We build packaging-line machinery and sell it through regional dealers. Their customers, mostly small food and drinks packers, still stack heavy cartons by hand. We want a floor-standing palletizing arm that stands on its own control cabinet.

1. Payload 50 kg: one carton at a time, held from above. At least 5 cycles a minute at full payload.
2. Two pallets of 1,200 × 1,000 mm, 150 mm high, stand on the floor, one at either side and no more than 1,500 mm apart. Stacks reach 2,000 mm above the floor. Working radius 2,000 mm.
3. Cartons measure 300 × 400 mm or more in plan and 200 mm or more in height. They arrive on a conveyor behind the machine, with their tops about 900 mm up and 1,450 mm from the arm's turning axis.
4. Repeat placing within 2 mm.
5. Complete machine under 600 kg, the limit of our dealers' tail lifts. Footprint within 2,200 × 1,800 mm, arm not counted.
6. Supply 380 V three-phase, 8.7 kW connected load, and air at 6 bar. IP54, in dusty rooms up to 40 °C.
7. If power or air fails, the carton is neither dropped nor thrown. One person can free a trapped colleague without drive power.
8. Tool flange to ISO 9409-1-80-6-M8, since dealers fit their own grippers too.
9. Dealers change filters, the gripper's wearing parts and the lifting motors on site, without dismantling the arm.
10. 100 machines a year at a works cost of no more than €16,000. We are machine builders with our own welding and machining shop. Tooling for the whole product is limited to €12,000, and we have no stamping or moulding presses.

# The design

**Where the arm has to go**

The pallets fix the geometry. I set their guides 730 mm either side of the turning axis, so they stand 1,460 apart. The smallest carton in the inner row then has its centre at 880, and its top in the lowest layer is only 350 above the floor. The far limit is 2,000 out and 2,000 up.

A gantry would span both pallets, but it needs posts around them and exceeds the footprint. A lifting column with a sliding boom needs more than two metres of guideway in cardboard dust. A jointed arm needs only sealed bearings. With the shoulder 1,555 up, an upper arm of 1,070 and a forearm of 1,270 reach the far limit with 110° between them. The lowest inner carton asks for the forearm 108° below level, so I allow 115°.

The tool only has to stay level and turn. A powered wrist pitch would add a fifth motor at the worst place. Two rods, as long as the arms they run beside, and a rocker on the elbow hold the wrist level instead.

**Keeping the weight off the elbow**

A forearm motor at the elbow would put about 24 kg there, or 24 × 9.81 × 1.07 = 250 Nm more on the shoulder. I put both lifting drives in the shoulder. One turns the upper arm; the other turns a 310 crank, whose rod works the forearm's tail.

Carton, gripper and wrist come to about 77 kg: 77 × 9.81 × 1.27 = 960 Nm. The forearm itself brings that to an estimated 990. A 3 kW motor through a 145.6:1 cycloidal reducer gives 9.55 × 145.6 × 0.8 = 1,110 Nm continuously, and the reducer is rated 1,225. Lifting at 1 m/s² takes about 1,090, or 1,110 with the motor's own inertia. That leaves nothing over, so the controller holds a full load to 1 m/s² upward and 0.8 sideways.

The upper arm needs an estimated 1,150 Nm, more than the same motor's 1,110. A larger motor would mean another size of drive. A 63 mm air cylinder, anchored 170 above the shoulder, pulls 1,680 N at 6 bar and takes off up to 285 Nm. Both lifting axes can then share motor, reducer and motor plate, which serves the price.

With the arms opened to 140° the crank stands 148.5° from the upper arm, and the rod's lever shrinks to 310 × sin 148.5° = 162 mm. The crank drive's peak of 3,060 Nm then makes 19 kN, against about 85 kN for the rod's self-aligning roller bearings. The upper arm has a second ear, which runs on the crank's axis, so both cheeks of the shoulder carry it.

**Tubes and fittings**

A steel forearm tube of Ø110 × 4 would weigh 15 kg instead of 3. Its centre lies about 0.5 m out, so it adds some 60 Nm to a drive that has nothing to spare. Aluminium adds only 2 kg and costs less, but under 77 kg it sags 3.9 mm. Carbon sags 2.8 mm if I order a lengthwise modulus of 100 GPa. I spend the money there, because a springy arm wastes time settling. The upper tube is Ø140 × 5.

The forearm tube passes 135 above the elbow axis. Its underside is then 80 from the axis, outside the fork's ears of radius 60, and the arms can fold.

The tubes are bought cut and drilled. Milled 6061 halves are bonded and screwed round them, with pins to place them. The two halves at the fork, the elbow and the wrist are each alike, so one program and one fixture make both. The elbow runs on taper rollers set by shims; the wrist has sealed ball bearings that need no setting.

**Shoulder and waist**

The yoke needs two reducer seats in line and a horn for the levelling rod. From a billet it would start as 513 × 280 × 432 mm, or 168 kg of aluminium. A weldment would have long seams, and would need stress relief before its seats could be bored. I spend most of the tooling money on one sand-casting pattern with one core, in A356, and machine the seats afterwards. Two small extrusion dies, for gripper body and spacer, take some of the rest.

The waist has a 2 kW motor, a 22:90 gear pair and a hollow 36.75:1 reducer: 150:1, or 760 Nm. Stopping an estimated 410 kg m² at 2.5 m/s² and 2.2 m radius takes 470 Nm. The gears come before the reducer, so their 0.2 mm of play shows as only 0.12 mm at 2 m. The reducer's main bearing carries an estimated 2,700 of its 3,920 Nm.

The waist turns 170° either way from the conveyor and leaves the console in the blind sector. Its end stop is a Ø30 post of S355, struck 58 above its seat at radius 161. Peak torque gives 14 kN and the post yields at 16. In a crash it bends and is replaced.

The tool axis needs little torque. A 750 W motor with a 50:1 planetary gearbox gives 100 Nm.

**Holding card**

Jaws need a gap between cartons, so I use vacuum. Thirty-two Ø40 cups, each sealing on about Ø32, hold 48 N apiece at 0.6 bar: 1,540 N against the 540 N of a lifted carton. In normal work, tipping brings the outer cups down to a factor of about two; in an emergency stop, to about 1.3, where card asks for two as well. If the waist's drive trips, its 8 Nm brake alone stops the arm at 8 × 150 / 410 × 2.2 = 6.4 m/s², and the outer cups let go. So a safe hold is missed. At this pitch the smallest carton takes six rows, 270 wide. They would bring the factor to 48 / 20 = 2.4 in an emergency stop, but only to 48 / 35 = 1.4 under the brake alone. More rows and a gentler stop of the waist have to be worked out together, and the added weight slows the lift. A restrictor in each stem keeps one open row from emptying the others.

**A cabinet that carries the arm**

Sheet walls can't take the overturning moment. A bent-plate pedestal stands inside the rear column, on pads welded straight to the frame's box beams. Its top is milled after welding. The cabinet is 2 mm sheet, laser-cut and folded, so it needs no tools.

The drives stand in a separate console in front. At work it loses about 340 W. Two filter fans move 86 m³/h, which takes 27 W/K; the walls take about 10. The air leaves at 40 + 340/37 = 49 °C, so the devices have to be rated for 55.

Motor cables and hoses rise through the hollow waist and twist over about 950 mm between two grips. Those for the wrist run on inside the arm tubes, with their slack in a loose coil.

**Building and servicing it**

Frame, pedestal and waist drive come first, then console and column. Yoke and turret follow, then the near reducer, the bonded arm and the far reducer. Motors, rods, wrist, gripper and electrics come last. Four screws in each shoulder reducer's case hold it without the motor plate. With the arm propped, a dealer undoes four M8 and draws the motor out.

**Check against the brief**

1. Payload: not shown yet. Lifting takes 1,110 of the crank drive's continuous 1,110 Nm, on an estimated moment, and the added cups will ask for more. The drive's mean torque over a full cycle has to be worked out with them; if it is too high, the drive must grow. Cycles: I reckon just under 11 s, or 5.5 a minute, before the added cups slow the lift; to be tested with them.
2. Pallet gap met, 1,460 of 1,500. Radius and height met: at the far limit the arms stand at 110°, and may open to 140°. Guides at 680 would miss one corner: a carton with its 300 side outward, in the inner row above about 1.6 m, would need the upper arm 43° back and I allow 40. With the guides at 730 it needs 39.5°. The side guides are 80 wide for this.
3. Conveyor: met. With the cups 1,450 out and 900 up, the upper arm leans 33° forward of the 80° it may, and the forearm points 63° below level.
4. Placing: to be tested. One arc minute lost at the waist is 0.6 mm at 2 m.
5. Mass: about 528 kg by estimate, without the jack, to be weighed with it. Footprint met, 1,944 × 1,547 of 2,200 × 1,800.
6. Load: the motors' ratings add up to 8.75 kW, but the motors never reach rated power together; to be measured. The controller caps their joint draw at 8.0 kW. With 340 W lost in the console and 190 W used at 24 V that makes an estimated 8.53 of the 8.7 allowed; if the measured load is higher, the cap must come down. IP54 is designed in for console, column, motors and joints, and to be tested. With bare joints the column's housing would keep out only dust. Its two service panels therefore close on foam gaskets, and a bead of sealant shuts its joints with deck, console and lid halves. The heat that waist motor and braking resistor leave inside must still be checked. Heat: 49 °C in the console against 55 allowed, by estimate; to be tested.
7. Missed for the grip: the outer cups hold too little in an emergency stop, and let go if the waist's drive trips. Spring brakes, a buffered 24 V supply, a check valve on the vacuum and a key-operated brake release, with a battery socket, answer the rest, except for someone under the arm: there a lifted brake only lets it sink. A hand-worked screw jack for 10 kN, with extension tubes, therefore comes with the machine. One person can't hold the release and work the jack, so it has to raise the arm against the shut brake: (16 × 145.6 / 0.8 + 990) / 1.27 = 3,100 N with the forearm level, and more as it hangs. All to be tested. Without air the upper arm's motor runs above its continuous torque, so at low pressure the controller sets the carton down.
8. Flange: met, with six M8 on an 80 circle and a Ø50 pilot.
9. Filters and cups: met. Lifting motors: to be tested, with the arm propped on the jack. The filters sit on the cabinet's outside, the cups pull off their stems, and four M8 free each motor. The motors hold the brakes, so the arm then stands on the jack, whose screw locks by itself.
10. Works cost and tooling: not costed. The shared lifting drives, the like halves, the folded sheet and the single casting serve them. Both must be costed before the pattern is ordered.

The model that follows still has the four rows of cups and the waist's hard stop, and the jack isn't in it yet. The grip, the lifting torque, the heat in the column and a trial of the jack hold up its release.

design.py (build123d, millimetres) builds the pieces and their assembly, and ends with product, the parts list, where each made piece names the folder of its shop programs. Its other words: bodies: what moves as one, the first standing still; joins: how the copies of a body hold; joints: a tree, each at 0 in the pose drawn; stops: copies that meet at the end of a range; loops: pins that close a linkage; couples: gears, screws, belts and cables; cables: drawn only; order: each copy with the way it comes from, and how far; show: about six seconds of the product at work; carries: the load of its use; yearly: how many are made in a year; spec: the ratings, loads, sizes and flows of such a product; drives: what moves each axis; tools: tool points with their payload; unit: two parts of one bought reducer or screw; tolerances: datums, sizes and fits that matter, by piece. Part 1 of 7:

FILE: design.py
"""Four-axis carton palletizer, 50 kg, with a carbon parallelogram arm on its control cabinet."""

import math
from functools import cache

from build123d import *


# The waist axis is the z axis. Pieces of the arm are drawn as seen from the near side:
# x along the link, y across it, z sideways toward the near side (0 in the arm's middle plane).

# ---- Linkage
WAIST_POSE = -10
SHOULDER_X, SHOULDER_Z = 30, 1555
UPPER_ARM, UPPER_POSE = 1070, 110.5
FOREARM, FOREARM_POSE, FOREARM_RISE = 1270, -3.5, 135  # the tube passes above the elbow axis
CRANK, CRANK_POSE = 310, 185
REAR_LEG, REAR_ANGLE = 360, 152
FRONT_LEG, FRONT_ANGLE = 370, 35
TOOL_X = 260
BALANCER_RISE = 170  # its foot above the shoulder axis
J1_MIDDLE, J1_RANGE, J4_RANGE = 90, 170, 360  # the waist's middle faces the conveyor, its blind sector the console
J2_BACK, J2_FORWARD = 40, 80  # from upright
J3_UP, J3_DOWN = 20, 115  # from level; the lowest layer at the pallet's near edge takes 108
ARMS_FOLDED, ARMS_OPEN = 23, 142  # between the two arms, where the crank meets the buffers on the upper arm

# ---- Fits
LEAD = 0.5  # lead-in chamfer of seats and spigots
EDGE_BREAK = 0.3  # on the cut edges of sheet that a hand meets
PILOT_PLAY, WIDE_PLAY, SLIP = 0.04, 0.12, 0.02  # come off a spigot, a spigot in a milled recess, a pin in a ball or a bearing
PRESS, M5 = 0.06, 0.018  # go onto a pressed shaft and onto a bearing's journal
N7 = 0.02  # comes off the seat of a bearing's outer ring
SHIM = 0.5  # the middle size of the shims that set the taper rollers
DRAFT = 1.1  # degrees, on the casting
MILLED_R = 11  # inside corners that a 20 cutter leaves
GLUE = 0.3  # on the diameter of a bonded socket
SMALL_DOWEL, ZERO_PIN = 5, 5  # a pin through two holes in line sets an axis to zero, and is taken out again
DIAMOND_D, DIAMOND_SHANK, DIAMOND_HEAD = 10, 14, 10  # clocks a piece that a pilot or a round dowel centres
DIAMOND_PRESS = 0.02  # its shank is p6 in an H7 hole
PITCH = {3: 0.5, 4: 0.7, 5: 0.8, 6: 1, 8: 1.25, 9.728: 0.907, 10: 1.5, 12: 1.75, 16: 2, 20: 2.5}
G18 = 9.728  # G1/8 pipe thread
TAPER_PLUG_L = 8  # in the grease and vacuum ports
CLEAR = {3: 3.4, 4: 4.5, 5: 5.5, 6: 6.6, 8: 9, 10: 11, 12: 13.5, 16: 17.5, 20: 22}
CLINCH = {4: 5.4, 5: 6.4, 6: 8.7}  # holes for self-clinching nuts
SINK = {4: 8, 5: 10, 6: 11, 8: 14, 10: 17.5, 12: 20}

# ---- Frame
BEAM_W, BEAM_H, BEAM_T, BEAM_R = 80, 100, 4, 8
DECK_Z, DECK_T, DECK_SEAM, DECK_REAR = 180, 3, 200, 685
FRAME_X, FRAME_FRONT, FRAME_REAR, FRAME_CORNER, OUTRIGGER_X = 650, -750, 650, 170, 967
CROSS_BEAMS = (-480, -175, 175)  # the last two carry a short beam under each pad of the pedestal
GUIDE, GUIDE_W, GUIDE_T, GUIDE_END = 30, 80, 2, 920  # the side guides' width keeps the pallets 730 from the waist axis
FRONT_FOOT_Y, REAR_FOOT_X, FOOT_PLATE_T = -500, 890, 10
STOP_X, STOP_W, STOP_H, STOP_T = 857, 115, 66, 8
CAP_T, PLUG_T, CAP_SCREWS = 3, 6, (58, 78)
BRACKET_X, BRACKET_W, BRACKET_H, BRACKET_T, BRACKET_REACH, BRACKET_PAD_T = 232, 112, 171, 10, 100, 12
BRACKET_SCREWS, BRACKET_SCREW_Z = (60, 48), 127

# ---- Pedestal
PAD_X, PAD, PAD_T, PAD_WELD, PEDESTAL_SCREWS_Y = 218, (44, 340), 12, 6, (-150, -50, 50, 150)
PEDESTAL_W, PEDESTAL_D, PEDESTAL_T, PEDESTAL_R, BASE_T, TOP_T, TOP_PLATE = 380, 320, 5, 6, 12, 22, 25
RESISTOR_AT, RESISTOR_SCREWS = (80, 500), 220  # on its side wall, which takes the heat
CASE_Z, CASE_H, CASE_FLANGE, CASE_SCREWS = 1140, 86, 30, (320, 260)
BRIDGE_Z, BRIDGE_W, BRIDGE_T = 330, 90, 5

# ---- Cabinet
CAB_X, CAB_FRONT, CAB_SPLIT, CAB_REAR, CAB_TOP, SHEET, BEND_R = 275, -745, -234, 180, 1300, 2, 2
SLOPE_Z, SLOPE_Y = 1012, -466
DOOR_X, DOOR_DEPTH, DOOR_Z, DOOR_MARGIN = -300, 23, 254, 35
HINGE_Z, HINGE_H, HINGE_SCREWS, HINGE_PIN = (405, 958), 45, (-12, 17), 6
VENT, VENT_CUT, VENT_Z, VENT_Y = 150, 125, 400, (-368, -582)
OUTLET, OUTLET_CUT, OUTLET_DEPTH, OUTLET_AT = 204, 177, 24, (-350, 1185)  # air outlet at the top of the far wall
LATCH_Y, LATCH_Z = -307, 885
SCREEN, SCREEN_RIM, SCREEN_CUT, SCREEN_UP = (322, 243), 7, (300, 222), 228  # 10 inch panel
BUTTON_PITCH, BUTTON_UP, BUTTON_HOLE = 62.5, 40, 22.5  # 22 mm controls, IEC 60947-5-1
CONSOLE_SCREWS = [(x, y) for x in (-200, 120) for y in (-620, -300)]
COVER_SCREWS = [(x, z) for x in (-258, 258) for z in (230, 740, 1250)]
ISOLATOR_AT, GLANDS = (-340, 1040), [(-340, 240), (-540, 240)]  # on the far wall: mains, and the cable to the cell
RELEASE_AT = [(y, 1060) for y in (-520, -470, -420)]  # on the far wall: key switch, button and socket that release a brake
REGULATOR_Z, AIR_HOLE = 780, (60, 255)  # on the rear wall
SERVICE_Z, SERVICE_OPENING, SERVICE_LAP, SERVICE_GASKET = (480, 1040), (440, 340), 20, 2  # two panels in the rear wall
LID_OPENING, LID_Y, LID_LAP, LID_FLOAT = (400, 344), -23, 25, 1
EARTH_AT, TIE_Y = (-590, 600), -640  # inside the door
TANK_Y, TANK_Z, TANK_D, TANK_L, TANK_BOLTS = 470, 378, 325, 425, (200, 170)

# ---- On the partition
STRIP_X, STRIP_DUCT_Z, TERMINAL_Z = -20, 1043, 1120
MAINS_X, FUSES_X, EARTH_BAR_X, SIGNALS_X = 120, 60, -25, -140
EARTH_BLOCKS, EARTH_PITCH = 10, 10  # two clamps each, one wire a clamp
ENTRY_AT, ENTRY_CUT, ENTRY_SCREWS, ENTRY_PITCH, ENTRY_T = (-60, 266), (170, 46), (186, 46), (20, 22), 17
ENTRY_WAYS = {"J1 motor": 11, "J2 motor": 11, "J3 motor": 11, "J4 motor": 7, "J1 encoder": 7, "J2 encoder": 7, "J3 encoder": 7, "J4 encoder": 6,
              "tool signals": 5, "arm earth": 4, "pressure switch": 5, "frame earth": 4, "pedestal earth": 4, "cover earth": 4, "thermostat": 4, "resistor": 5}  # in two rows

# ---- Backplate. Places on it count from the middle of its lower edge.
PANEL_X, PANEL_Y, PANEL_Z, PANEL_W, PANEL_H, PANEL_T = 250, -490, 300, 420, 685, 2.5
PANEL_SCREWS = [(u, v) for u in (-198, 198) for v in (12, 673)]
DRIVE_ROW, RELAY_ROW, TOP_ROW = 135, 405, 608  # 50 of air above the drives, 28 between a terminal and its duct
LOW_DUCT, HIGH_DUCT, DUCT_U, DUCT, DUCT_L, DUCT_SCREWS, DUCT_SLOTS = 307, 503, 20, 40, 376, 300, 20
RISER_U, RISER_V, RISER_L = -190, 470, 370
DRIVE_U, SMALL_DRIVE_U, DRIVE_SCREWS = (-115, -15, 85), 170, 212
LONG_RAIL, SHORT_RAIL, SHORT_RAIL_U = 370, 200, -65
CONTACTOR_U, SAFETY_U, BUFFER_U, PANEL_EARTH_AT = (-140, -94), -46, 7, (RISER_U, 240)
BOARD, BOARD_T, BOARD_U, STANDOFF = (160, 96), 1.6, 124, 10
BOARD_HOLES = [(x, y) for x in (-75, 75) for y in (-43, 43)] + [(0, 43), (16, -43)]
BOARD_PLUGS = {"release": (-46, 41), "supply": (-14, 41), "controller": (23, 37), "tool": (56, 41), "outputs": (73, 0), "brakes": (-29.5, -41), "inputs": (44, -41)}
TERMINAL_PITCH = 5.08

# ---- Waist drive
MODULE, PINION_TEETH, WHEEL_TEETH, BACKLASH = 2, 22, 90, 0.1
GEAR_Z, GEAR_W, PULLER_PCD = 1170, 22, 130
WAIST_RATIO = 36.75
WAIST_CASE_PCD, WAIST_CASE_SCREWS, WAIST_PILOT, WAIST_OUTPUT, WAIST_OUTPUT_PCD = 233, 14, 199, 160, 118  # RV-120C class
WAIST_OUTPUT_SCREWS, WAIST_DOWEL_R, WAIST_O_RING = 12, 41, 95
SLEEVE_PCD, CABLE_TUBE, CABLE_BORE, TUBE_COLLAR, CABLE_TUBE_L = 90, 56, 50, 5, 176
LANES = {"J2 motor": (2, 16, 11), "J2 encoder": (-10, 16, 7), "J3 motor": (2, -16, 11), "J3 encoder": (-10, -16, 7), "J4 motor": (2, -4, 7), "J4 encoder": (2, 4, 6),
         "tool signals": (12, 6, 5), "tool air": (-10, -3, 10), "balancer air": (14, -8, 8), "arm earth": (-9, 8, 4)}  # forward, sideways and diameter in the cable tube
TURRET_D, TURRET_Z, TURRET_H, TURRET_WEB, TURRET_PILOT, TURRET_PCD, YOKE_SCREW_SEAT = 230, 1280, 52, 24, 154, 188, 20.5
POST_D, POST_SEAT, POST_TOP, POST_BOSS, POST_SCREW_Z = 30, 60, 1295, (23, 30), 66
DOG_ANGLE, DOG_W, DOG_T, DOG_NECK, DOG_REACH = 270, 26, 12, 146, 172  # the nose of a ring under the turret, from the arm's direction
DOG_BORE, DOG_STEP, DOG_DOWEL, DOG_DOWEL_PCD, DOG_SCREW_PCD = 169, 10, 12, 200, 212

# ---- Servo motors: frame 130 and frame 80
MOTOR, MOTOR_PILOT, MOTOR_PCD, MOTOR_SHAFT, MOTOR_L, ENCODER_L = 130, 110, 145, 22, 165, 63
SMALL_MOTOR, SMALL_PILOT, SMALL_PCD, SMALL_SHAFT, SMALL_L = 80, 70, 90, 19, 125
KEY, SHAFT_SHOULDER, SHAFT_END = 6, 6, 55  # key to DIN 6885

# ---- Shoulder
CHEEK_IN, CHEEK_OUT, BOSS_Z, BOSS_D, CHEEK_R, HORN_R, HORN_BOSS = 105, 120, 140, 264, 150, 40, 48
YOKE_REAR, YOKE_FRONT, YOKE_BOSS_H, YOKE_BOSS_D, YOKE_OPENING, YOKE_PAD = -143, 155, 60, 216, 146, 4
CHEEK_EDGE, CABLE_HOLE, CABLE_HOLE_AT = 4, 30, (8, -160)
RIB_T, RIB_TOP, RIB_FOOT, WEB_X, WEB_TOP, HAUNCH = 18, -108, 75, 90, -128, 60  # between the cheeks
ARM_RATIO = 145.6
REDUCER_D, REDUCER_PILOT, REDUCER_PCD, REDUCER_SCREWS = 224, 190, 208, 16  # RV-125N class
OUTPUT_D, OUTPUT_PCD, OUTPUT_SCREWS, OUTPUT_Z, OUTPUT_SEAT = 150, 110, 9, 96, 4
PLATE_D, PLATE_T, PLATE_BOSS, PLATE_H = 230, 15, 170, 45
WEEP_D, WEEP_ANGLE = 4.5, 255  # drains the room between the plate's seal and the motor's
HUB_R = 92
ZERO_R, ZERO_NEAR, ZERO_FAR, ZERO_ROOT = 122, 30, 180, -30  # pin holes in the cheeks and in the arm's root; the crank's is on its middle line

# ---- Tubes and their fittings
UPPER_TUBE, FORE_TUBE, DRIVE_TUBE, REAR_TUBE, FRONT_TUBE = 140, 110, 50, 40, 35
SOCKET, WRIST_SOCKET = 80, 66  # bonded lengths
ROOT_IN, WRIST_IN = 60, 25  # inner faces of the ears
ROOT_X, FORK_X = 120, 75  # the upper arm's tube ends this far from shoulder and elbow
BIG_FLAT, BIG_FACET, BIG_LUG, LUG_T, BIG_SCREW = 78, 32, 102, 22, 91
SMALL_FLAT, SMALL_SIDE, SMALL_FACET, SMALL_SCREW = 70, 63, 28, 62
FORK_SIDE, FORK_FACET, FORK_SCREW, FORK_EDGE = 85, 30, 77, 12
EAR_R, EAR_IN, ELBOW_CAP, ELBOW_CAP_PCD = 60, 45, 115, 98
CLAMP_L, CLAMP_SCREW_X, CLAMP_GRIP, TONGUE_R, TONGUE_Z, EYE_Y, EYE_Z_HALF = 120, 42, 22, 48, 43, 218, 25
ELBOW_SHAFT, ELBOW_NUT, ELBOW_SLEEVE, ELBOW_SEAT_Z, ELBOW_BEARING_W, ELBOW_BORE = 40, 35, 48, 56, 19, 80
TAIL_X, TAIL_WALL, TAIL_R = -235, 14, 47
WRIST_X, WRIST_SHAFT, WRIST_HUB, WRIST_EAR_Z, WRIST_SEAT_Z, WRIST_BEARING_W = 37, 30, 42, 55, 62, 13
NECK_X, FAR_EAR_R, FAR_EAR_T = 80, 56, 34  # the root's cap has a second ear
ROOT_PIN_X, PIN_DEPTH = 180, 4  # a pin through the tube's wall places and clocks each half of a fitting
ARM_LANES = {"tool air": (0, -9), "J4 motor": (-5, 1.5), "J4 encoder": (4.5, 1), "tool signals": (-3, 10), "arm earth": (4.5, 9)}  # across and sideways in the bundle
ROOT_BUNDLE_Z, WRIST_BUNDLE_Y, GRIP_L, LINER_LIP = 28, 34, 20, 3
SHOULDER_BOW = 55  # the bundle's slack for the shoulder, to the rear between the ears
COIL_X, COIL_R, COIL_TURNS = (190, 900), 40, 1.75  # the bundle's slack for the elbow, in the upper tube
BIGHT_X, BIGHT_LOW = 80, -18  # its slack for the wrist, in front of the hub
ROOT_LUGS, WRIST_LUG = [(-10, 0), (20, 0)], (2, 31)  # earth screws inside the ears

# ---- Rods and rocker
HEAD_R, HEAD_W, HEAD_L, HEAD_SOCKET, HEAD_BOLT, DRIVE_ROD_Z = 50, 60, 110, 55, 100, -20
HEAD_COLLAR, HEAD_NECK_X = 68, 79
CRANK_T, CRANK_RIB, PIN_D, PIN_GRIP, PIN_PCD, PIN_CAP = 20, (-6, 46), 35, 30, 22, 60  # the rib keeps to the side away from the arm
BUFFER_D, BUFFER_H, BUFFER_R, BUFFER_STUD, HEEL_L, HEEL_W = 30, 8, 97, 10, 112, 40  # between the cheeks
PIN_SEAT, PIN_FLANGE, PIN_FLANGE_T, PIN_FLANGE_PCD = 44, 70, 6, 57
ROLLER_D, ROLLER_W, CLIP_GROOVE = 72, 28, (75, 2.65)  # sealed spherical roller bearing 22207, circlip DIN 472
ROCKER_Z, ROCKER_T, ROCKER_R, ROCKER_TIP, ROCKER_CROTCH, ROCKER_PCD, ROCKER_HUB_L = 125, 15, 48, 34, (65, 127), 76, 37
EYE_L, EYE_W, EYE_BORE, COLLAR = 64, 21, 16, 13  # rod end M16, ISO 12240-4 series K
FERRULE_X, FERRULE_L, FERRULE_FLOOR = 76, 44, 6
BARREL, BARREL_FROM, BARREL_TO, BARREL_SCREWS = 75, 130, 700, 56.5  # ISO 15552 profile, bore 63

# ---- Wrist and gripper
SIDE_IN, SIDE_T, WRIST_R, WRIST_FLOOR, WRIST_FRONT, WRIST_EAR = 68, 10, 88, -111, 352, (310, 218, 42)
SHELF_T, FLOOR_X, SHELF_X, COVER_T = 12, 135, 160, 1.5
SIDE_SCREWS_X, COVER_SCREW_Z = (178, 223, 268, 313), 45
SIDE_DOWELS_X, SIDE_DOWEL_GRIP, SIDE_SHANK_D = (200, 290), 8, 6  # a round dowel, and a diamond pin whose thicker shank the side plate shuts in
WRIST_CAP, WRIST_CAP_PCD = 110, 88
TOOL_RATIO, GEARBOX_H, GEARBOX_PCD = 50, 80, 70
SWIVEL_TOP, SWIVEL_PILOT, SWIVEL_FLANGE, SWIVEL_FLANGE_T, SWIVEL_D, SWIVEL_PCD, PORT_Z = -55, 96, 138, 26, 108, 122, -88
SWIVEL_RIM, SWIVEL_NECK, SHELF_PILOT_L = -9, 84, 5  # the housing's neck rises into the shelf
FLANGE_Z, FLANGE_D, FLANGE_PCD, FLANGE_PILOT = -185, 100, 80, 50  # ISO 9409-1-80-6-M8
SPACER, SPACER_CORNER, SPACER_L, SPACER_BORE, SPACER_SCREWS, TOOL_PLATE_T, GASKET = 110, 10, 113, 96, 82, 12, 1
SPACER_GASKET, SPACER_GAP, SPACER_DOWELS = 2, 1.6, [(46, 30), (-46, -30)]  # steel washers keep the gap, so the rubber only seals
GRIPPER_W, GRIPPER_H, GRIPPER_L, END_PLATE = 176, 43, 338, (183, 47, 8)
CUP_ROWS, CUPS_IN_ROW, CUP_PITCH, CUP_D, CUP_DROP = 4, 8, (46, 42), 40, 65
EJECTOR_X, RESTRICTOR = 185, 0.8


def polar(r, angle, about=(0, 0)):
    return about[0] + r * math.cos(math.radians(angle)), about[1] + r * math.sin(math.radians(angle))


def ring(count, pcd, start=0, about=(0, 0)):
    return [polar(pcd / 2, start + k * 360 / count, about) for k in range(count)]


def corners(w, h, about=(0, 0)):
    return [(about[0] + i * w / 2, about[1] + j * h / 2) for i in (-1, 1) for j in (-1, 1)]


# ---- Worked out from the sizes above
BEAM_Z = DECK_Z - DECK_T - BEAM_H / 2
BEAM_LOW = BEAM_Z - BEAM_H / 2
SIDE_X, FRONT_Y, REAR_Y = FRAME_X - BEAM_W / 2, FRAME_FRONT + BEAM_W / 2, FRAME_REAR - BEAM_W / 2
MITRE = 22.5
BEVEL = FRAME_CORNER - BEAM_W / 2 * (1 - math.tan(math.radians(MITRE)))
SIDE_L = REAR_Y - BEAM_W / 2 - FRONT_Y - BEVEL
FEET = [(s * SIDE_X, FRONT_FOOT_Y) for s in (-1, 1)] + [(s * REAR_FOOT_X, REAR_Y) for s in (-1, 1)]
PAD_Z = DECK_Z - DECK_T
PEDESTAL_Z = PAD_Z + PAD_T + BASE_T
PEDESTAL_H = CASE_Z - TOP_T - PEDESTAL_Z
SLOPE = math.degrees(math.atan2(CAB_TOP - SLOPE_Z, SLOPE_Y - CAB_FRONT))
CONSOLE = Plane((0, CAB_FRONT, SLOPE_Z), x_dir=(1, 0, 0), z_dir=(0, *polar(1, SLOPE + 90)))
BUTTONS = [((k - 3) * BUTTON_PITCH, BUTTON_UP) for k in range(7)]
DUCT_ROWS = (LOW_DUCT, HIGH_DUCT)
RAILS = [(DUCT_U, TOP_ROW, LONG_RAIL), (SHORT_RAIL_U, RELAY_ROW, SHORT_RAIL)]
RAIL_SPOTS = [(u + s * (length / 2 - 15), v) for u, v, length in RAILS for s in (-1, 1)]
DUCT_SPOTS = [(DUCT_U + s * DUCT_SCREWS / 2, v) for v in DUCT_ROWS for s in (-1, 1)] + [(RISER_U, RISER_V + s * DUCT_SCREWS / 2) for s in (-1, 1)]
STRIP_RAIL_SPOTS = [(STRIP_X + s * (LONG_RAIL / 2 - 15), TERMINAL_Z) for s in (-1, 1)]
STRIP_DUCT_SPOTS = [(STRIP_X + s * DUCT_SCREWS / 2, STRIP_DUCT_Z) for s in (-1, 1)]
ENTRY_SPOTS = {way: ((3.5 - k % 8) * ENTRY_PITCH[0], (k // 8 - 0.5) * ENTRY_PITCH[1]) for k, way in enumerate(ENTRY_WAYS)}
DRIVE_SPOTS = [(u, DRIVE_ROW + s * DRIVE_SCREWS / 2) for u in (*DRIVE_U, SMALL_DRIVE_U) for s in (-1, 1)]
BOARD_SPOTS = [(BOARD_U + x, RELAY_ROW + y) for x, y in BOARD_HOLES]
GEAR_DISTANCE = MODULE * (PINION_TEETH + WHEEL_TEETH) / 2
POST_R = (POST_D + DOG_W) / 2 / math.sin(math.radians(180 - J1_RANGE))
POST_AT, WAIST_ZERO = polar(POST_R, J1_MIDDLE + DOG_ANGLE + 180), polar(POST_R, J1_MIDDLE + DOG_ANGLE)
YOKE_LOW = TURRET_Z + TURRET_H - SHOULDER_Z
HORN, FRONT_TIP = polar(REAR_LEG, REAR_ANGLE), polar(FRONT_LEG, FRONT_ANGLE)
SHOULDER = (SHOULDER_X, SHOULDER_Z)
ELBOW = polar(UPPER_ARM, UPPER_POSE, SHOULDER)
WRIST = polar(FOREARM, FOREARM_POSE, ELBOW)
TUBE_POSE = FOREARM_POSE - math.degrees(math.asin(FOREARM_RISE / FOREARM))
FORE_RUN = math.sqrt(FOREARM**2 - FOREARM_RISE**2)
TAIL_PIN = polar(CRANK, CRANK_POSE - TUBE_POSE)
TAIL_Z = DRIVE_ROD_Z + HEAD_W / 2 + 2
CRANK_Z = DRIVE_ROD_Z - HEAD_W / 2 - 2
HUB_Z = OUTPUT_Z + OUTPUT_SEAT
CRANK_FOLDED, CRANK_OPEN = (a + CRANK_POSE - 180 - FOREARM_POSE for a in (ARMS_FOLDED, ARMS_OPEN))  # from the upper arm
SIDE_OUT = SIDE_IN + SIDE_T
EYE_Z = COLLAR + EYE_W / 2
BALANCER_FOOT = (SHOULDER_X, SHOULDER_Z + BALANCER_RISE)
BALANCER_L = math.dist(BALANCER_FOOT, ELBOW)
BALANCER_POSE = math.degrees(math.atan2(ELBOW[1] - BALANCER_FOOT[1], ELBOW[0] - BALANCER_FOOT[0]))
GRIPPER_Z = FLANGE_Z - TOOL_PLATE_T - SPACER_L - 2 * SPACER_GAP
SPACER_JOINTS = (GRIPPER_Z + SPACER_GAP + SPACER_L, GRIPPER_Z)
CUPS = [((i - (CUP_ROWS - 1) / 2) * CUP_PITCH[0], (j - (CUPS_IN_ROW - 1) / 2) * CUP_PITCH[1]) for i in range(CUP_ROWS) for j in range(CUPS_IN_ROW)]
CUT = Mode.SUBTRACT
ALONG_X, ALONG_Y = Plane.YZ, Plane.ZX  # sketches in (y, z) and in (z, x)


# ======== Sketches and features

def outline(points):
    """A polygon; a third number rounds that corner."""
    with BuildSketch() as sketch:
        Polygon(*[p[:2] for p in points], align=None)
        for p in points:
            if len(p) > 2 and p[2]:
                fillet(sketch.vertices().sort_by_distance((p[0], p[1], 0))[0], p[2])
    return sketch.sketch


def oblong(w, h, r=0, at=(0, 0)):
    return outline([(at[0] + i * w / 2, at[1] + j * h / 2, r) for i, j in ((-1, -1), (1, -1), (1, 1), (-1, 1))])


def belt(circles):
    """Straights and arcs anticlockwise round circles (x, y, r); a negative radius is hollow, 0 a corner."""
    runs = []
    for (ax, ay, ar), (bx, by, br) in zip(circles, circles[1:] + circles[:1]):
        heading = math.degrees(math.atan2(by - ay, bx - ax) + math.asin((ar - br) / math.hypot(bx - ax, by - ay)))
        runs.append((polar(ar, heading - 90, (ax, ay)), polar(br, heading - 90, (bx, by)), heading))
    with BuildSketch() as sketch:
        with BuildLine():
            for (start, end, heading), following in zip(runs, runs[1:] + runs[:1]):
                Line(start, end)
                if math.dist(end, following[0]) > 1e-6:
                    TangentArc(end, following[0], tangent=polar(1, heading))
        make_face()
    return sketch.sketch


def inset(points, by):
    """The corners of an anticlockwise polygon, moved inward."""
    moved = []
    for a, b, c in zip(points[-1:] + points[:-1], points, points[1:] + points[:1]):
        u, v = (Vector(*b) - Vector(*a)).normalized(), (Vector(*c) - Vector(*b)).normalized()
        step = Vector(-u.Y - v.Y, u.X + v.X) * (by / (1 + u.dot(v)))
        moved.append((b[0] + step.X, b[1] + step.Y))
    return moved


def strip(points, t=SHEET, r=BEND_R):
    """The section of a bent sheet whose outside runs anticlockwise through points."""
    ends = [polar(t, math.degrees(math.atan2(b[1] - a[1], b[0] - a[0])) + 90, p) for a, b, p in ((*points[:2], points[0]), (*points[-2:], points[-1]))]
    inner = inset(points + [ends[1], ends[0]], t)[1:len(points) - 1]
    return outline([points[0], *[(*p, r + t) for p in points[1:-1]], points[-1], ends[1], *[(*p, r) for p in inner[::-1]], ends[0]])


def prism(sketch, z0, z1, plane=Plane.XY, mode=Mode.ADD):
    extrude(plane.offset(z0) * sketch, amount=z1 - z0, dir=plane.z_dir, mode=mode)


def block(x0, x1, y0, y1, z0, z1, mode=Mode.ADD):
    with Locations(((x0 + x1) / 2, (y0 + y1) / 2, (z0 + z1) / 2)):
        Box(abs(x1 - x0), abs(y1 - y0), abs(z1 - z0), mode=mode)


def rod(d, z0, z1, spots=((0, 0),), plane=Plane.XY, mode=Mode.ADD):
    with Locations(*[plane.location * Pos(u, v, (z0 + z1) / 2) for u, v in spots]):
        Cylinder(d / 2, abs(z1 - z0), mode=mode)


def half_section(profile):
    """Corners (diameter, z) as (radius, z); a third number chamfers that corner."""
    points = [Vector(p[0] / 2, p[1]) for p in profile]
    cut = []
    for k, p in enumerate(profile):
        near = (points[k - 1], points[(k + 1) % len(points)])
        cut += [points[k] + (q - points[k]).normalized() * p[2] for q in near] if len(p) > 2 and p[2] else [points[k]]
    return [(p.X, p.Y) for p in cut]


def turned(profile, spots=((0, 0),), plane=Plane.XY, mode=Mode.ADD):
    """Revolves a profile of (diameter, z) about the plane's normal, at each spot."""
    shape = revolve(Plane.XZ * outline(half_section(profile)), Axis.Z, mode=Mode.PRIVATE)
    with Locations(*[plane.location * Pos(u, v) for u, v in spots]):
        add(shape, mode=mode)


def drill(spots, d, z0, z1, plane=Plane.XY):
    rod(d, z0, z1, spots, plane, CUT)


def blind(spots, d, z0, z1, plane=Plane.XY):
    """A hole from z0 to z1 that ends in the drill's point."""
    turned([(0, z0), (d, z0), (d, z1), (0, z1 + math.copysign(0.3 * d, z1 - z0))], spots, plane, CUT)


def seat(d, z0, z1, spots=((0, 0),), plane=Plane.XY):
    """A bore from z0 to z1, with a lead-in at its mouth."""
    turned([(0, z0), (d + 2 * LEAD, z0), (d, z0 + math.copysign(LEAD, z1 - z0)), (d, z1), (0, z1)], spots, plane, CUT)


def tap(spots, m, z0, z1, plane=Plane.XY):
    """A blind thread from z0 to z1; its core hole goes three pitches on."""
    core, way = round((m - PITCH[m]) * 20) / 20, math.copysign(1, z1 - z0)
    end = z1 + way * 3 * PITCH[m]
    turned([(0, z0), (m, z0), (m, z1), (core, z1), (core, end), (0, end + way * 0.3 * core)], spots, plane, CUT)


def sunk(spots, m, z0, head, z1, plane=Plane.XY):
    """A clearance hole from z0 to z1, counterbored so that the screw's head bears at head."""
    turned([(0, z0), (SINK[m], z0), (SINK[m], head), (CLEAR[m], head), (CLEAR[m], z1), (0, z1)], spots, plane, CUT)


def hexagon(flats):
    return outline(ring(6, flats / math.cos(math.pi / 6)))


def octagon(side, corner):
    a, b = side / 2, side / 2 - corner
    return [(a, -b), (a, b), (b, a), (-b, a), (-a, b), (-a, -b), (-b, -a), (b, -a)]


def break_rim(sheet):
    """Breaks the edges of a sheet round its lowest and its highest face."""
    faces = sheet.faces().sort_by(Axis.Z)
    chamfer(faces[0].outer_wire().edges() + faces[-1].outer_wire().edges(), EDGE_BREAK)


def flange(a, b, height, t=SHEET, r=BEND_R):
    """Bends a flange up along the edge a to b of a sheet that lies on z = 0, to its left."""
    along = Vector(b[0] - a[0], b[1] - a[1])
    across = Plane((a[0], a[1], 0), x_dir=(along.Y, -along.X, 0), z_dir=-along)
    prism(strip([(-1, 0), (r + t, 0), (r + t, height)], t, r), -along.length, 0, across)


# ======== Frame: sawn tube and laser-cut plate, MAG welded

def tube_beam(length, w=BEAM_W, h=BEAM_H, t=BEAM_T, r=BEAM_R, start=0, end=0):
    """Box tube along x from 0, its ends mitred."""
    first, last = (w * math.tan(math.radians(a)) for a in (start, end))
    prism(oblong(w, h, r), -w, length + w, ALONG_X)
    prism(oblong(w - 2 * t, h - 2 * t, r - t), -w, length + w, ALONG_X, CUT)
    prism(outline([(-first, -w), (length - last, -w), (length + last, w), (first, w)]), -h, h, mode=Mode.INTERSECT)


FRONT_L, CORNER_L, CROSS_L = 2 * (SIDE_X - BEVEL), BEVEL * math.sqrt(2), 2 * SIDE_X - BEAM_W
SIDE_FOOT = FRONT_FOOT_Y - FRONT_Y - BEVEL
PAD_BEAM_L, GUIDE_MITRE = CROSS_BEAMS[2] - CROSS_BEAMS[1] - BEAM_W, -2 * MITRE
SIDE_GUIDE_Y = FRAME_FRONT + FRAME_CORNER + GUIDE_W / 2
SIDE_GUIDE_L, REAR_GUIDE_L = FRAME_REAR - BEAM_W - GUIDE - SIDE_GUIDE_Y, GUIDE_END - FRAME_X


@cache
def make_rear_beam():
    with BuildPart() as beam:
        tube_beam(2 * OUTRIGGER_X)
        drill([(OUTRIGGER_X + s * REAR_FOOT_X, 0) for s in (-1, 1)], CLEAR[20], -BEAM_H, BEAM_H)
    return beam.part


@cache
def make_side_beam():
    with BuildPart() as beam:
        tube_beam(SIDE_L, start=MITRE)
        drill([(SIDE_FOOT, 0)], CLEAR[20], -BEAM_H, BEAM_H)
    return beam.part


@cache
def make_corner_beam():
    with BuildPart() as beam:
        tube_beam(CORNER_L, start=MITRE, end=-MITRE)
    return beam.part


@cache
def make_front_beam():
    with BuildPart() as beam:
        tube_beam(FRONT_L, start=MITRE, end=-MITRE)
    return beam.part


@cache
def make_cross_beam():
    with BuildPart() as beam:
        tube_beam(CROSS_L)
    return beam.part


@cache
def make_pad_beam():
    with BuildPart() as beam:
        tube_beam(PAD_BEAM_L)
    return beam.part


@cache
def make_side_guide():
    """Its mitre carries on the corner beam's slope, and leads a pallet in."""
    with BuildPart() as guide:
        tube_beam(SIDE_GUIDE_L, GUIDE_W, GUIDE, GUIDE_T, 2 * GUIDE_T, start=GUIDE_MITRE)
    return guide.part


@cache
def make_rear_guide():
    with BuildPart() as guide:
        tube_beam(REAR_GUIDE_L, GUIDE, GUIDE, GUIDE_T, 2 * GUIDE_T)
    return guide.part


@cache
def make_front_deck():
    nose, knee = FRAME_X - FRAME_CORNER, FRAME_FRONT + FRAME_CORNER
    with BuildPart() as deck:
        prism(outline([(-nose, FRAME_FRONT), (nose, FRAME_FRONT), (FRAME_X, knee), (FRAME_X, DECK_SEAM), (-FRAME_X, DECK_SEAM), (-FRAME_X, knee)]), 0, DECK_T)
        drill(FEET[:2], CLEAR[20], 0, DECK_T)
        drill(CONSOLE_SCREWS, CLINCH[6], 0, DECK_T)
        for s in (-1, 1):  # the pedestal's pads are welded to the beams through these windows
            prism(oblong(PAD[0] + 2 * PAD_WELD, PAD[1] + 2 * PAD_WELD, 4, (s * PAD_X, 0)), 0, DECK_T, mode=CUT)
        break_rim(deck)
    return deck.part


@cache
def make_rear_deck():
    with BuildPart() as deck:
        prism(outline([(-FRAME_X, DECK_SEAM), (FRAME_X, DECK_SEAM), (FRAME_X, DECK_REAR, 5), (-FRAME_X, DECK_REAR, 5)]), 0, DECK_T)
        drill(corners(*TANK_BOLTS, (0, TANK_Y)), CLINCH[6], 0, DECK_T)
        break_rim(deck)
    return deck.part


@cache
def make_foot_plate():
    with BuildPart() as plate:
        prism(oblong(120, BEAM_W - 2 * BEAM_R, 5), 0, FOOT_PLATE_T)
        drill([(0, 0)], 20, 0, FOOT_PLATE_T)
    return plate.part


@cache
def make_pallet_stop():
    with BuildPart() as stop:
        prism(outline([(-STOP_W / 2, 0), (-STOP_W / 2, -STOP_H, 10), (STOP_W / 2, -STOP_H, 10), (STOP_W / 2, 0)]), 0, STOP_T)
    return stop.part


@cache
def make_beam_plug():
    """Welded into the rear beam's end for the cap's screws"""
    with BuildPart() as plug:
        prism(oblong(BEAM_W - 2 * BEAM_T, BEAM_H - 2 * BEAM_T, BEAM_R - BEAM_T), 0, PLUG_T)
        drill([(0, 0)], 30, 0, PLUG_T)
        drill(corners(*CAP_SCREWS), 4, 0, PLUG_T)
    return plug.part


@cache
def make_beam_cap():
    with BuildPart() as cap:
        prism(oblong(BEAM_W, BEAM_H, 3), 0, CAP_T)
        drill(corners(*CAP_SCREWS), CLEAR[4], 0, CAP_T)
    return cap.part


@cache
def make_bracket_pad():
    with BuildPart() as pad:
        prism(oblong(BRACKET_W, BEAM_H - 2 * BEAM_R, 3), 0, BRACKET_PAD_T)
        drill(corners(*BRACKET_SCREWS), 10, 0, BRACKET_PAD_T)
    return pad.part


@cache
def make_bracket_back():
    with BuildPart() as back:
        prism(outline([(-BRACKET_W / 2, BRACKET_T), (BRACKET_W / 2, BRACKET_T), (BRACKET_W / 2, BRACKET_H, 3), (-BRACKET_W / 2, BRACKET_H, 3)]), 0, BRACKET_T)
        with BuildSketch():
            with Locations(*corners(*BRACKET_SCREWS, (0, BRACKET_SCREW_Z - 4))):
                SlotOverall(26, CLEAR[10], rotation=90)
        extrude(amount=BRACKET_T, mode=CUT)
    return back.part


@cache
def make_bracket_sole():
    with BuildPart() as sole:
        prism(outline([(-BRACKET_W / 2, 0), (-BRACKET_W / 2, -BRACKET_REACH, 5), (BRACKET_W / 2, -BRACKET_REACH, 5), (BRACKET_W / 2, 0)]), 0, BRACKET_T)
        drill([(s * 32, 30 - BRACKET_REACH) for s in (-1, 1)], CLEAR[16], 0, BRACKET_T)  # M16 floor anchors
    return sole.part


@cache
def make_bracket_gusset():
    reach, rise = BRACKET_REACH - BRACKET_T - 8, BRACKET_H - BRACKET_T - 8
    with BuildPart() as gusset:
        prism(outline([(0, 0), (reach, 0), (reach, 4), (4, rise), (0, rise)]), 0, BRACKET_T)
    return gusset.part


# ======== Pedestal inside the column

PEDESTAL_SPOTS = [(s * PAD_X, y) for s in (-1, 1) for y in PEDESTAL_SCREWS_Y]
RESISTOR_SPOTS = [(0, s * RESISTOR_SCREWS / 2) for s in (-1, 1)]


@cache
def make_pedestal_pad():
    with BuildPart() as pad:
        prism(oblong(*PAD, 4), 0, PAD_T)
        drill([(0, y) for y in PEDESTAL_SCREWS_Y], 10, 0, PAD_T)
    return pad.part


@cache
def make_pedestal_base():
    with BuildPart() as base:
        prism(oblong(2 * PAD_X + PAD[0], PAD[1] + 4, 8), 0, BASE_T)
        prism(oblong(PEDESTAL_W - 80, PEDESTAL_D - 80, 30), 0, BASE_T, mode=CUT)
        drill(PEDESTAL_SPOTS, CLEAR[10], 0, BASE_T)
    return base.part


@cache
def make_pedestal_half():
    x, y = PEDESTAL_W / 2, PEDESTAL_D / 2
    with BuildPart() as half:
        prism(strip([(-x, 0), (-x, -y), (x, -y), (x, 0)], PEDESTAL_T, PEDESTAL_R), 0, PEDESTAL_H)
        for middle in (175, PEDESTAL_H - 200):
            prism(oblong(300, 290, 40, (middle, 0)), -y - 1, -y + PEDESTAL_T + 1, ALONG_Y, CUT)
        drill([(-RESISTOR_AT[0], RESISTOR_AT[1] - PEDESTAL_Z + v) for _, v in RESISTOR_SPOTS], 5, x - PEDESTAL_T, x, ALONG_X)
    return half.part


@cache
def make_cable_bridge():
    """Holds the cables fast; they twist between it and the turret."""
    with BuildPart() as bridge:
        prism(oblong(PEDESTAL_W - 2 * PEDESTAL_T, BRIDGE_W), 0, BRIDGE_T)
        drill([(0, 0)], CABLE_BORE, 0, BRIDGE_T)
    return bridge.part


CASE_DOWELS = [(-CASE_SCREWS[0] / 2, -70), (-CASE_SCREWS[0] / 2 + 45, CASE_SCREWS[1] / 2)]


@cache
def make_pedestal_top():
    """Milled flat to 0.1 once the pedestal is welded."""
    edge, notch = GEAR_DISTANCE + MOTOR / 2 + 5, 28
    with BuildPart() as top:
        prism(oblong(PEDESTAL_W + 24, PEDESTAL_D + 20, 12), 0, TOP_T)
        prism(outline([(-45, -72, 12), (GEAR_DISTANCE - notch, -72, 4), (GEAR_DISTANCE - notch, -135, 12), (GEAR_DISTANCE + notch, -135, 12),
                       (GEAR_DISTANCE + notch, -72, 4), (edge, -72, 12), (edge, 72, 12), (-45, 72, 12)]), 0, TOP_T, mode=CUT)
        drill(corners(*CASE_SCREWS), 16, 0, TOP_T)
        drill(CASE_DOWELS, 10, 0, TOP_T)
    return top.part


# ======== Cabinet: 2 mm sheet, MIG welded and powder coated

def console_side(low):
    return [(CAB_FRONT, low), (CAB_SPLIT, low), (CAB_SPLIT, CAB_TOP), (SLOPE_Y, CAB_TOP), (CAB_FRONT, SLOPE_Z)]


def wall_outline():
    """A side wall fits inside the console's front."""
    inner = inset(console_side(DECK_Z), SHEET)
    return outline([(inner[0][0], DECK_Z), (CAB_SPLIT, DECK_Z), (CAB_SPLIT, inner[2][1]), (*inner[3], BEND_R), (*inner[4], BEND_R)])


def hinge_spots(leaf):
    return [(z + s * 12, -CAB_X + HINGE_SCREWS[leaf]) for z in HINGE_Z for s in (-1, 1)]


@cache
def console_front_as_bent():
    with BuildPart() as front:
        prism(strip([(CAB_SPLIT, CAB_TOP), (SLOPE_Y, CAB_TOP), (CAB_FRONT, SLOPE_Z), (CAB_FRONT, DECK_Z)]), -CAB_X, CAB_X, ALONG_X)
        prism(oblong(*SCREEN_CUT, 3, (0, SCREEN_UP)), -5, 1, CONSOLE, CUT)
        drill(BUTTONS, BUTTON_HOLE, -5, 1, CONSOLE)
        drill(hinge_spots(1), CLINCH[4], CAB_FRONT, CAB_FRONT + SHEET, ALONG_Y)
    return front.part


@cache
def make_console_front():
    """Its outer edges are broken along both sides and at the rear."""
    middle = Vector(0, SLOPE_Y, SLOPE_Z)
    with BuildPart() as front:
        add(console_front_as_bent())
        skin = [f for f in front.faces() if f.area > 2.5 * CAB_X * SHEET and abs(f.normal_at().X) < 0.1 and f.normal_at().dot(f.center() - middle) > 0]
        chamfer([e for f in skin for e in f.edges() if abs(e.center().X) > CAB_X - 0.1 or e.center().Y > CAB_SPLIT - 0.1], EDGE_BREAK)
    return front.part

@cache
def make_console_wall():
    with BuildPart() as wall:
        prism(wall_outline(), 0, SHEET)
        prism(oblong(OUTLET_CUT, OUTLET_CUT, 1, OUTLET_AT), 0, SHEET, mode=CUT)
        drill([ISOLATOR_AT, *RELEASE_AT], BUTTON_HOLE, 0, SHEET)
        drill(GLANDS, 25.5, 0, SHEET)
        chamfer(wall.edges().group_by(Axis.Z)[-1].sort_by(Axis.X)[-1], EDGE_BREAK)
    return wall.part


@cache
def make_door_frame():
    with BuildPart() as frame:
        prism(wall_outline(), 0, SHEET)
        prism(outline([(*p, 8) for p in inset(console_side(DOOR_Z), DOOR_MARGIN)]), 0, SHEET, mode=CUT)
        chamfer(frame.edges().group_by(Axis.Z)[0].sort_by(Axis.X)[-1], EDGE_BREAK)
    return frame.part


@cache
def make_partition():
    """Shuts the console off from the column, and carries the terminals"""
    with BuildPart() as wall:
        prism(oblong(2 * (CAB_X - SHEET), CAB_TOP - SHEET - DECK_Z, 0, (0, (CAB_TOP - SHEET + DECK_Z) / 2)), 0, SHEET)
        prism(oblong(*ENTRY_CUT, 3, ENTRY_AT), 0, SHEET, mode=CUT)
        drill(COVER_SCREWS, CLEAR[5], 0, SHEET)
        drill(corners(*ENTRY_SCREWS, ENTRY_AT), CLINCH[5], 0, SHEET)
        drill(STRIP_RAIL_SPOTS + STRIP_DUCT_SPOTS, CLINCH[4], 0, SHEET)
    return wall.part


@cache
def make_console_floor():
    with BuildPart() as floor:
        block(-CAB_X + SHEET, CAB_X - SHEET, CAB_FRONT + SHEET, CAB_SPLIT - SHEET, 0, SHEET)
        drill(CONSOLE_SCREWS, CLEAR[6], 0, SHEET)
    return floor.part


@cache
def make_panel_boss():
    length = CAB_X - SHEET - PANEL_X - PANEL_T
    with BuildPart() as boss:
        turned([(6, 0), (16, 0, LEAD), (16, length, LEAD), (6, length)])
    return boss.part


REGULATOR_SPOTS = [(REGULATOR_Z, s * 46) for s in (-1, 1)]
SERVICE_SCREWS = [(i * (SERVICE_OPENING[0] + SERVICE_LAP) / 2, j * (SERVICE_OPENING[1] + SERVICE_LAP) / 2) for i in (-1, 0, 1) for j in (-1, 1)]
SERVICE_SPOTS = [(x, z + v) for z in SERVICE_Z for x, v in SERVICE_SCREWS]
LID_SCREWS = [(x, LID_Y + s * (LID_OPENING[1] / 2 + 12)) for x in (70, 200) for s in (-1, 1)]
LID_SPOTS = [(s * x, y) for s in (1, -1) for x, y in LID_SCREWS]


@cache
def make_column_cover():
    lip = CAB_X - 30
    with BuildPart() as cover:
        prism(strip([(lip, CAB_SPLIT), (CAB_X, CAB_SPLIT), (CAB_X, CAB_REAR), (-CAB_X, CAB_REAR), (-CAB_X, CAB_SPLIT), (-lip, CAB_SPLIT)]), DECK_Z, CAB_TOP - SHEET)
        drill([(z, x) for x, z in COVER_SCREWS], CLINCH[5], CAB_SPLIT, CAB_SPLIT + SHEET, ALONG_Y)
        for z in SERVICE_Z:
            prism(oblong(*SERVICE_OPENING[::-1], 10, (z, 0)), CAB_REAR - SHEET, CAB_REAR, ALONG_Y, CUT)
        drill(REGULATOR_SPOTS + [(z, x) for x, z in SERVICE_SPOTS], CLINCH[5], CAB_REAR - SHEET, CAB_REAR, ALONG_Y)
        drill([AIR_HOLE[::-1]], 32, CAB_REAR - SHEET, CAB_REAR, ALONG_Y)
    return cover.part


@cache
def make_service_gasket():
    """Sticks to the column's rear wall round each opening"""
    with BuildPart() as gasket:
        prism(oblong(SERVICE_OPENING[0] + 2 * SERVICE_LAP, SERVICE_OPENING[1] + 2 * SERVICE_LAP, 6), 0, SERVICE_GASKET)
        prism(oblong(*SERVICE_OPENING, 10), 0, SERVICE_GASKET, mode=CUT)
        drill(SERVICE_SCREWS, CLEAR[5], 0, SERVICE_GASKET)
    return gasket.part


@cache
def make_service_panel():
    """The upper one opens on the waist drive, the lower on the cable grip, the resistor and the pedestal's screws"""
    with BuildPart() as panel:
        prism(oblong(SERVICE_OPENING[0] + 2 * SERVICE_LAP, SERVICE_OPENING[1] + 2 * SERVICE_LAP, 6), 0, SHEET)
        drill(SERVICE_SCREWS, CLEAR[5], 0, SHEET)
        break_rim(panel)
    return panel.part


@cache
def make_column_lid():
    with BuildPart() as lid:
        prism(oblong(2 * CAB_X, CAB_REAR - CAB_SPLIT, BEND_R + SHEET, (0, (CAB_REAR + CAB_SPLIT) / 2)), 0, SHEET)
        prism(oblong(*LID_OPENING, 20, (0, LID_Y)), 0, SHEET, mode=CUT)
        drill(LID_SPOTS, CLINCH[5], 0, SHEET)
        chamfer(lid.faces().sort_by(Axis.Z)[-1].outer_wire().edges(), EDGE_BREAK)
    return lid.part


@cache
def make_lid_half():
    """Two alike slide in under the yoke and are centred on the turret before their screws are tightened"""
    x, y = LID_OPENING[0] / 2 + LID_LAP, LID_OPENING[1] / 2 + LID_LAP
    with BuildPart() as half:
        prism(outline([(0, LID_Y - y), (x, LID_Y - y, 6), (x, LID_Y + y, 6), (0, LID_Y + y)]), 0, SHEET)
        drill([(0, 0)], TURRET_D + 4, 0, SHEET)
        drill(LID_SCREWS, 5 + 2 * LID_FLOAT, 0, SHEET)
        break_rim(half)
    return half.part


@cache
def door_as_bent():
    """A pan, its outer face on z = 0; the corners of its rim are left open."""
    flat = inset(console_side(DOOR_Z), SHEET + BEND_R)
    with BuildPart() as door:
        prism(outline(flat), 0, SHEET)
        for a, b in zip(flat, flat[1:] + flat[:1]):
            heading = math.degrees(math.atan2(b[1] - a[1], b[0] - a[0]))
            flange(polar(SHEET, heading, a), polar(-SHEET, heading, b), DOOR_DEPTH)
        for y in VENT_Y:
            prism(oblong(VENT_CUT, VENT_CUT, 1, (y, VENT_Z)), 0, SHEET, mode=CUT)
        drill([(LATCH_Y, LATCH_Z), (LATCH_Y, LATCH_Z - 100)], BUTTON_HOLE, 0, SHEET)
        drill([(z, x - DOOR_X) for z, x in hinge_spots(0)], CLINCH[4], CAB_FRONT, CAB_FRONT + SHEET, ALONG_X)
    return door.part


@cache
def make_door():
    with BuildPart() as door:
        add(door_as_bent())
        chamfer([e for e in door.edges().group_by(Axis.Z)[-1] if e.length > 2 * SHEET], EDGE_BREAK)
    return door.part


@cache
def make_backplate():
    with BuildPart() as plate:
        prism(oblong(PANEL_W, PANEL_H, 4, (0, PANEL_H / 2)), -PANEL_T, 0)
        drill(PANEL_SCREWS, CLEAR[6], -PANEL_T, 0)
        drill(RAIL_SPOTS + DUCT_SPOTS, CLINCH[4], -PANEL_T, 0)
        drill(DRIVE_SPOTS, CLINCH[5], -PANEL_T, 0)
        drill([PANEL_EARTH_AT], CLINCH[6], -PANEL_T, 0)
        drill(BOARD_SPOTS, 4.2, -PANEL_T, 0)
    return plate.part


@cache
def make_interface_board():
    """Eight inputs, eight outputs, and four relays through which the key switch lifts a brake"""
    with BuildPart() as board:
        prism(oblong(*BOARD), 0, BOARD_T)
        drill(BOARD_HOLES, 3.2, 0, BOARD_T)
    return board.part


# ======== Waist drive

def gear_outline(teeth):
    """Involute teeth of 20 degrees, one of them on +x."""
    pitch = MODULE * teeth / 2
    base, tip, root = pitch * math.cos(math.radians(20)), pitch + MODULE, pitch - 1.25 * MODULE
    involute = lambda r: math.tan(a := math.acos(min(base / r, 1))) - a
    half = lambda r: math.degrees((math.pi * MODULE / 2 - BACKLASH) / (2 * pitch) + involute(pitch) - involute(r))
    radii = [root + (tip - root) * k / 5 for k in range(6)]
    with BuildSketch() as sketch:
        with BuildLine():
            for k in range(teeth):
                middle, following = k * 360 / teeth, (k + 1) * 360 / teeth
                Spline(*[polar(r, middle - half(r)) for r in radii])
                ThreePointArc(polar(tip, middle - half(tip)), polar(tip, middle), polar(tip, middle + half(tip)))
                Spline(*[polar(r, middle + half(r)) for r in radii[::-1]])
                ThreePointArc(polar(root, middle + half(root)), polar(root, (middle + following) / 2), polar(root, following - half(root)))
        make_face()
    return sketch.sketch


PINION_W, KEYWAY_TO = GEAR_W + 4, MOTOR_SHAFT / 2 + 2.8
PINION_HUB = SHAFT_END + 0.5 - SHAFT_SHOULDER - PINION_W
PINION = [(MOTOR_SHAFT, -PINION_HUB, LEAD), (36, -PINION_HUB, 1), (36, 0), (MODULE * (PINION_TEETH + 2), 0), (MODULE * (PINION_TEETH + 2), PINION_W), (MOTOR_SHAFT, PINION_W, LEAD)]
WHEEL = [(58, -16, LEAD), (70 + M5, -16, LEAD), (70 + M5, -5), (76, -5), (76, 0), (MODULE * (WHEEL_TEETH + 2), 0), (MODULE * (WHEEL_TEETH + 2), GEAR_W),
         (66, GEAR_W, LEAD), (66, GEAR_W - 5), (58, GEAR_W - 5)]


@cache
def make_pinion():
    with BuildPart() as pinion:
        turned(PINION)
        prism(gear_outline(PINION_TEETH), -PINION_HUB, PINION_W, mode=Mode.INTERSECT)
        block(0, KEYWAY_TO, -KEY / 2, KEY / 2, -PINION_HUB, PINION_W, CUT)
    return pinion.part


@cache
def make_centre_gear():
    with BuildPart() as wheel:
        turned(WHEEL)
        prism(gear_outline(WHEEL_TEETH), -16, GEAR_W, mode=Mode.INTERSECT)
        sunk(ring(6, SLEEVE_PCD), 6, 0, 7, GEAR_W)
        drill(ring(3, PULLER_PCD, 30), 8.5, 0, GEAR_W)  # for the puller and the fixture
    return wheel.part


CASE_SPOTS = ring(WAIST_CASE_SCREWS, WAIST_CASE_PCD, 180 / WAIST_CASE_SCREWS)
PINION_POCKET = 65  # 3 above the pinion's screw
WAIST_SEAT, WAIST_FILL, WAIST_VENT = 16.4, [(0, -60)], [(-WAIST_DOWEL_R, 0)]  # grease goes in below until it shows above; a tenth is drawn off again


@cache
def make_gear_case():
    motor, (wall, spread) = (GEAR_DISTANCE, 0), POST_BOSS
    with BuildPart() as case:
        prism(oblong(CASE_SCREWS[0] + 50, CASE_SCREWS[1] + 50, 25), 0, CASE_FLANGE)
        prism(belt([(0, 0, 130), (*motor, 66), (0, 0, 130), (-POST_R, spread, wall), (-POST_R, -spread, wall)]), CASE_FLANGE, CASE_H)
        seat(WAIST_PILOT, CASE_H, CASE_H - WAIST_SEAT)
        drill([(0, 0)], MODULE * (WHEEL_TEETH + 2) + 4, CASE_H, 25)
        seat(90 - N7, 25, 15)  # bearing 6814
        drill([(0, 0)], 80, 15, 12)
        drill([(0, 0)], 62, 12, 0)
        seat(72, 0, 8)  # shaft seal
        seat(MOTOR_PILOT, 0, 7, [motor])
        drill([motor], 56, 0, 59)
        drill([motor], 32, 0, PINION_POCKET)
        seat(POST_D, CASE_H, CASE_H - POST_SEAT, [POST_AT])
        drill([(0, POST_SCREW_Z)], 6, -POST_R - wall, -POST_R, ALONG_X)
        drill([WAIST_ZERO], ZERO_PIN, CASE_H, CASE_H - 10)
        tap(CASE_SPOTS, 10, CASE_H, CASE_H - 17)
        tap(ring(4, MOTOR_PCD, 45, motor), 8, 0, 14)
        drill(corners(*CASE_SCREWS), CLEAR[16], 0, CASE_FLANGE)
        drill(CASE_DOWELS[:1], 10, 0, CASE_FLANGE)
        drill(CASE_DOWELS[1:], 10.2, 0, CASE_FLANGE)  # this dowel only clocks it
        drill(WAIST_FILL, 6, 0, 25)
    return case.part


WAIST_DOWEL, YOKE_DOWEL = [(WAIST_DOWEL_R, 0)], [(TURRET_PCD / 2, 0)]
WAIST_OUTPUT_SPOTS = ring(WAIST_OUTPUT_SCREWS, WAIST_OUTPUT_PCD)
DOG_SPOTS, DOG_DOWELS = ring(4, DOG_SCREW_PCD), ring(4, DOG_DOWEL_PCD, 45)


@cache
def make_turret():
    with BuildPart() as turret:
        turned([(CABLE_TUBE, OUTPUT_SEAT), (WAIST_OUTPUT, OUTPUT_SEAT), (WAIST_OUTPUT, 0, LEAD), (DOG_BORE - 1, 0, 1), (DOG_BORE - 1, DOG_STEP), (TURRET_D, DOG_STEP, 1),
                (TURRET_D, TURRET_H, 1), (TURRET_PILOT - WIDE_PLAY, TURRET_H), (TURRET_PILOT - WIDE_PLAY, TURRET_H + 6, LEAD), (YOKE_OPENING, TURRET_H + 6, LEAD), (YOKE_OPENING, TURRET_WEB),
                (CABLE_TUBE, TURRET_WEB, LEAD)])
        drill(WAIST_OUTPUT_SPOTS, CLEAR[12], 0, TURRET_WEB)
        drill(WAIST_DOWEL, DIAMOND_D, 0, TURRET_WEB)
        drill(WAIST_VENT, 6, 0, TURRET_WEB)
        sunk(ring(8, TURRET_PCD, 22.5), 10, DOG_STEP, YOKE_SCREW_SEAT, TURRET_H)
        blind(YOKE_DOWEL, 10, TURRET_H, TURRET_H - 12)
        blind(DOG_DOWELS, DOG_DOWEL, DOG_STEP, DOG_STEP + 20)
        tap(DOG_SPOTS, 6, DOG_STEP, DOG_STEP + 15)
    return turret.part
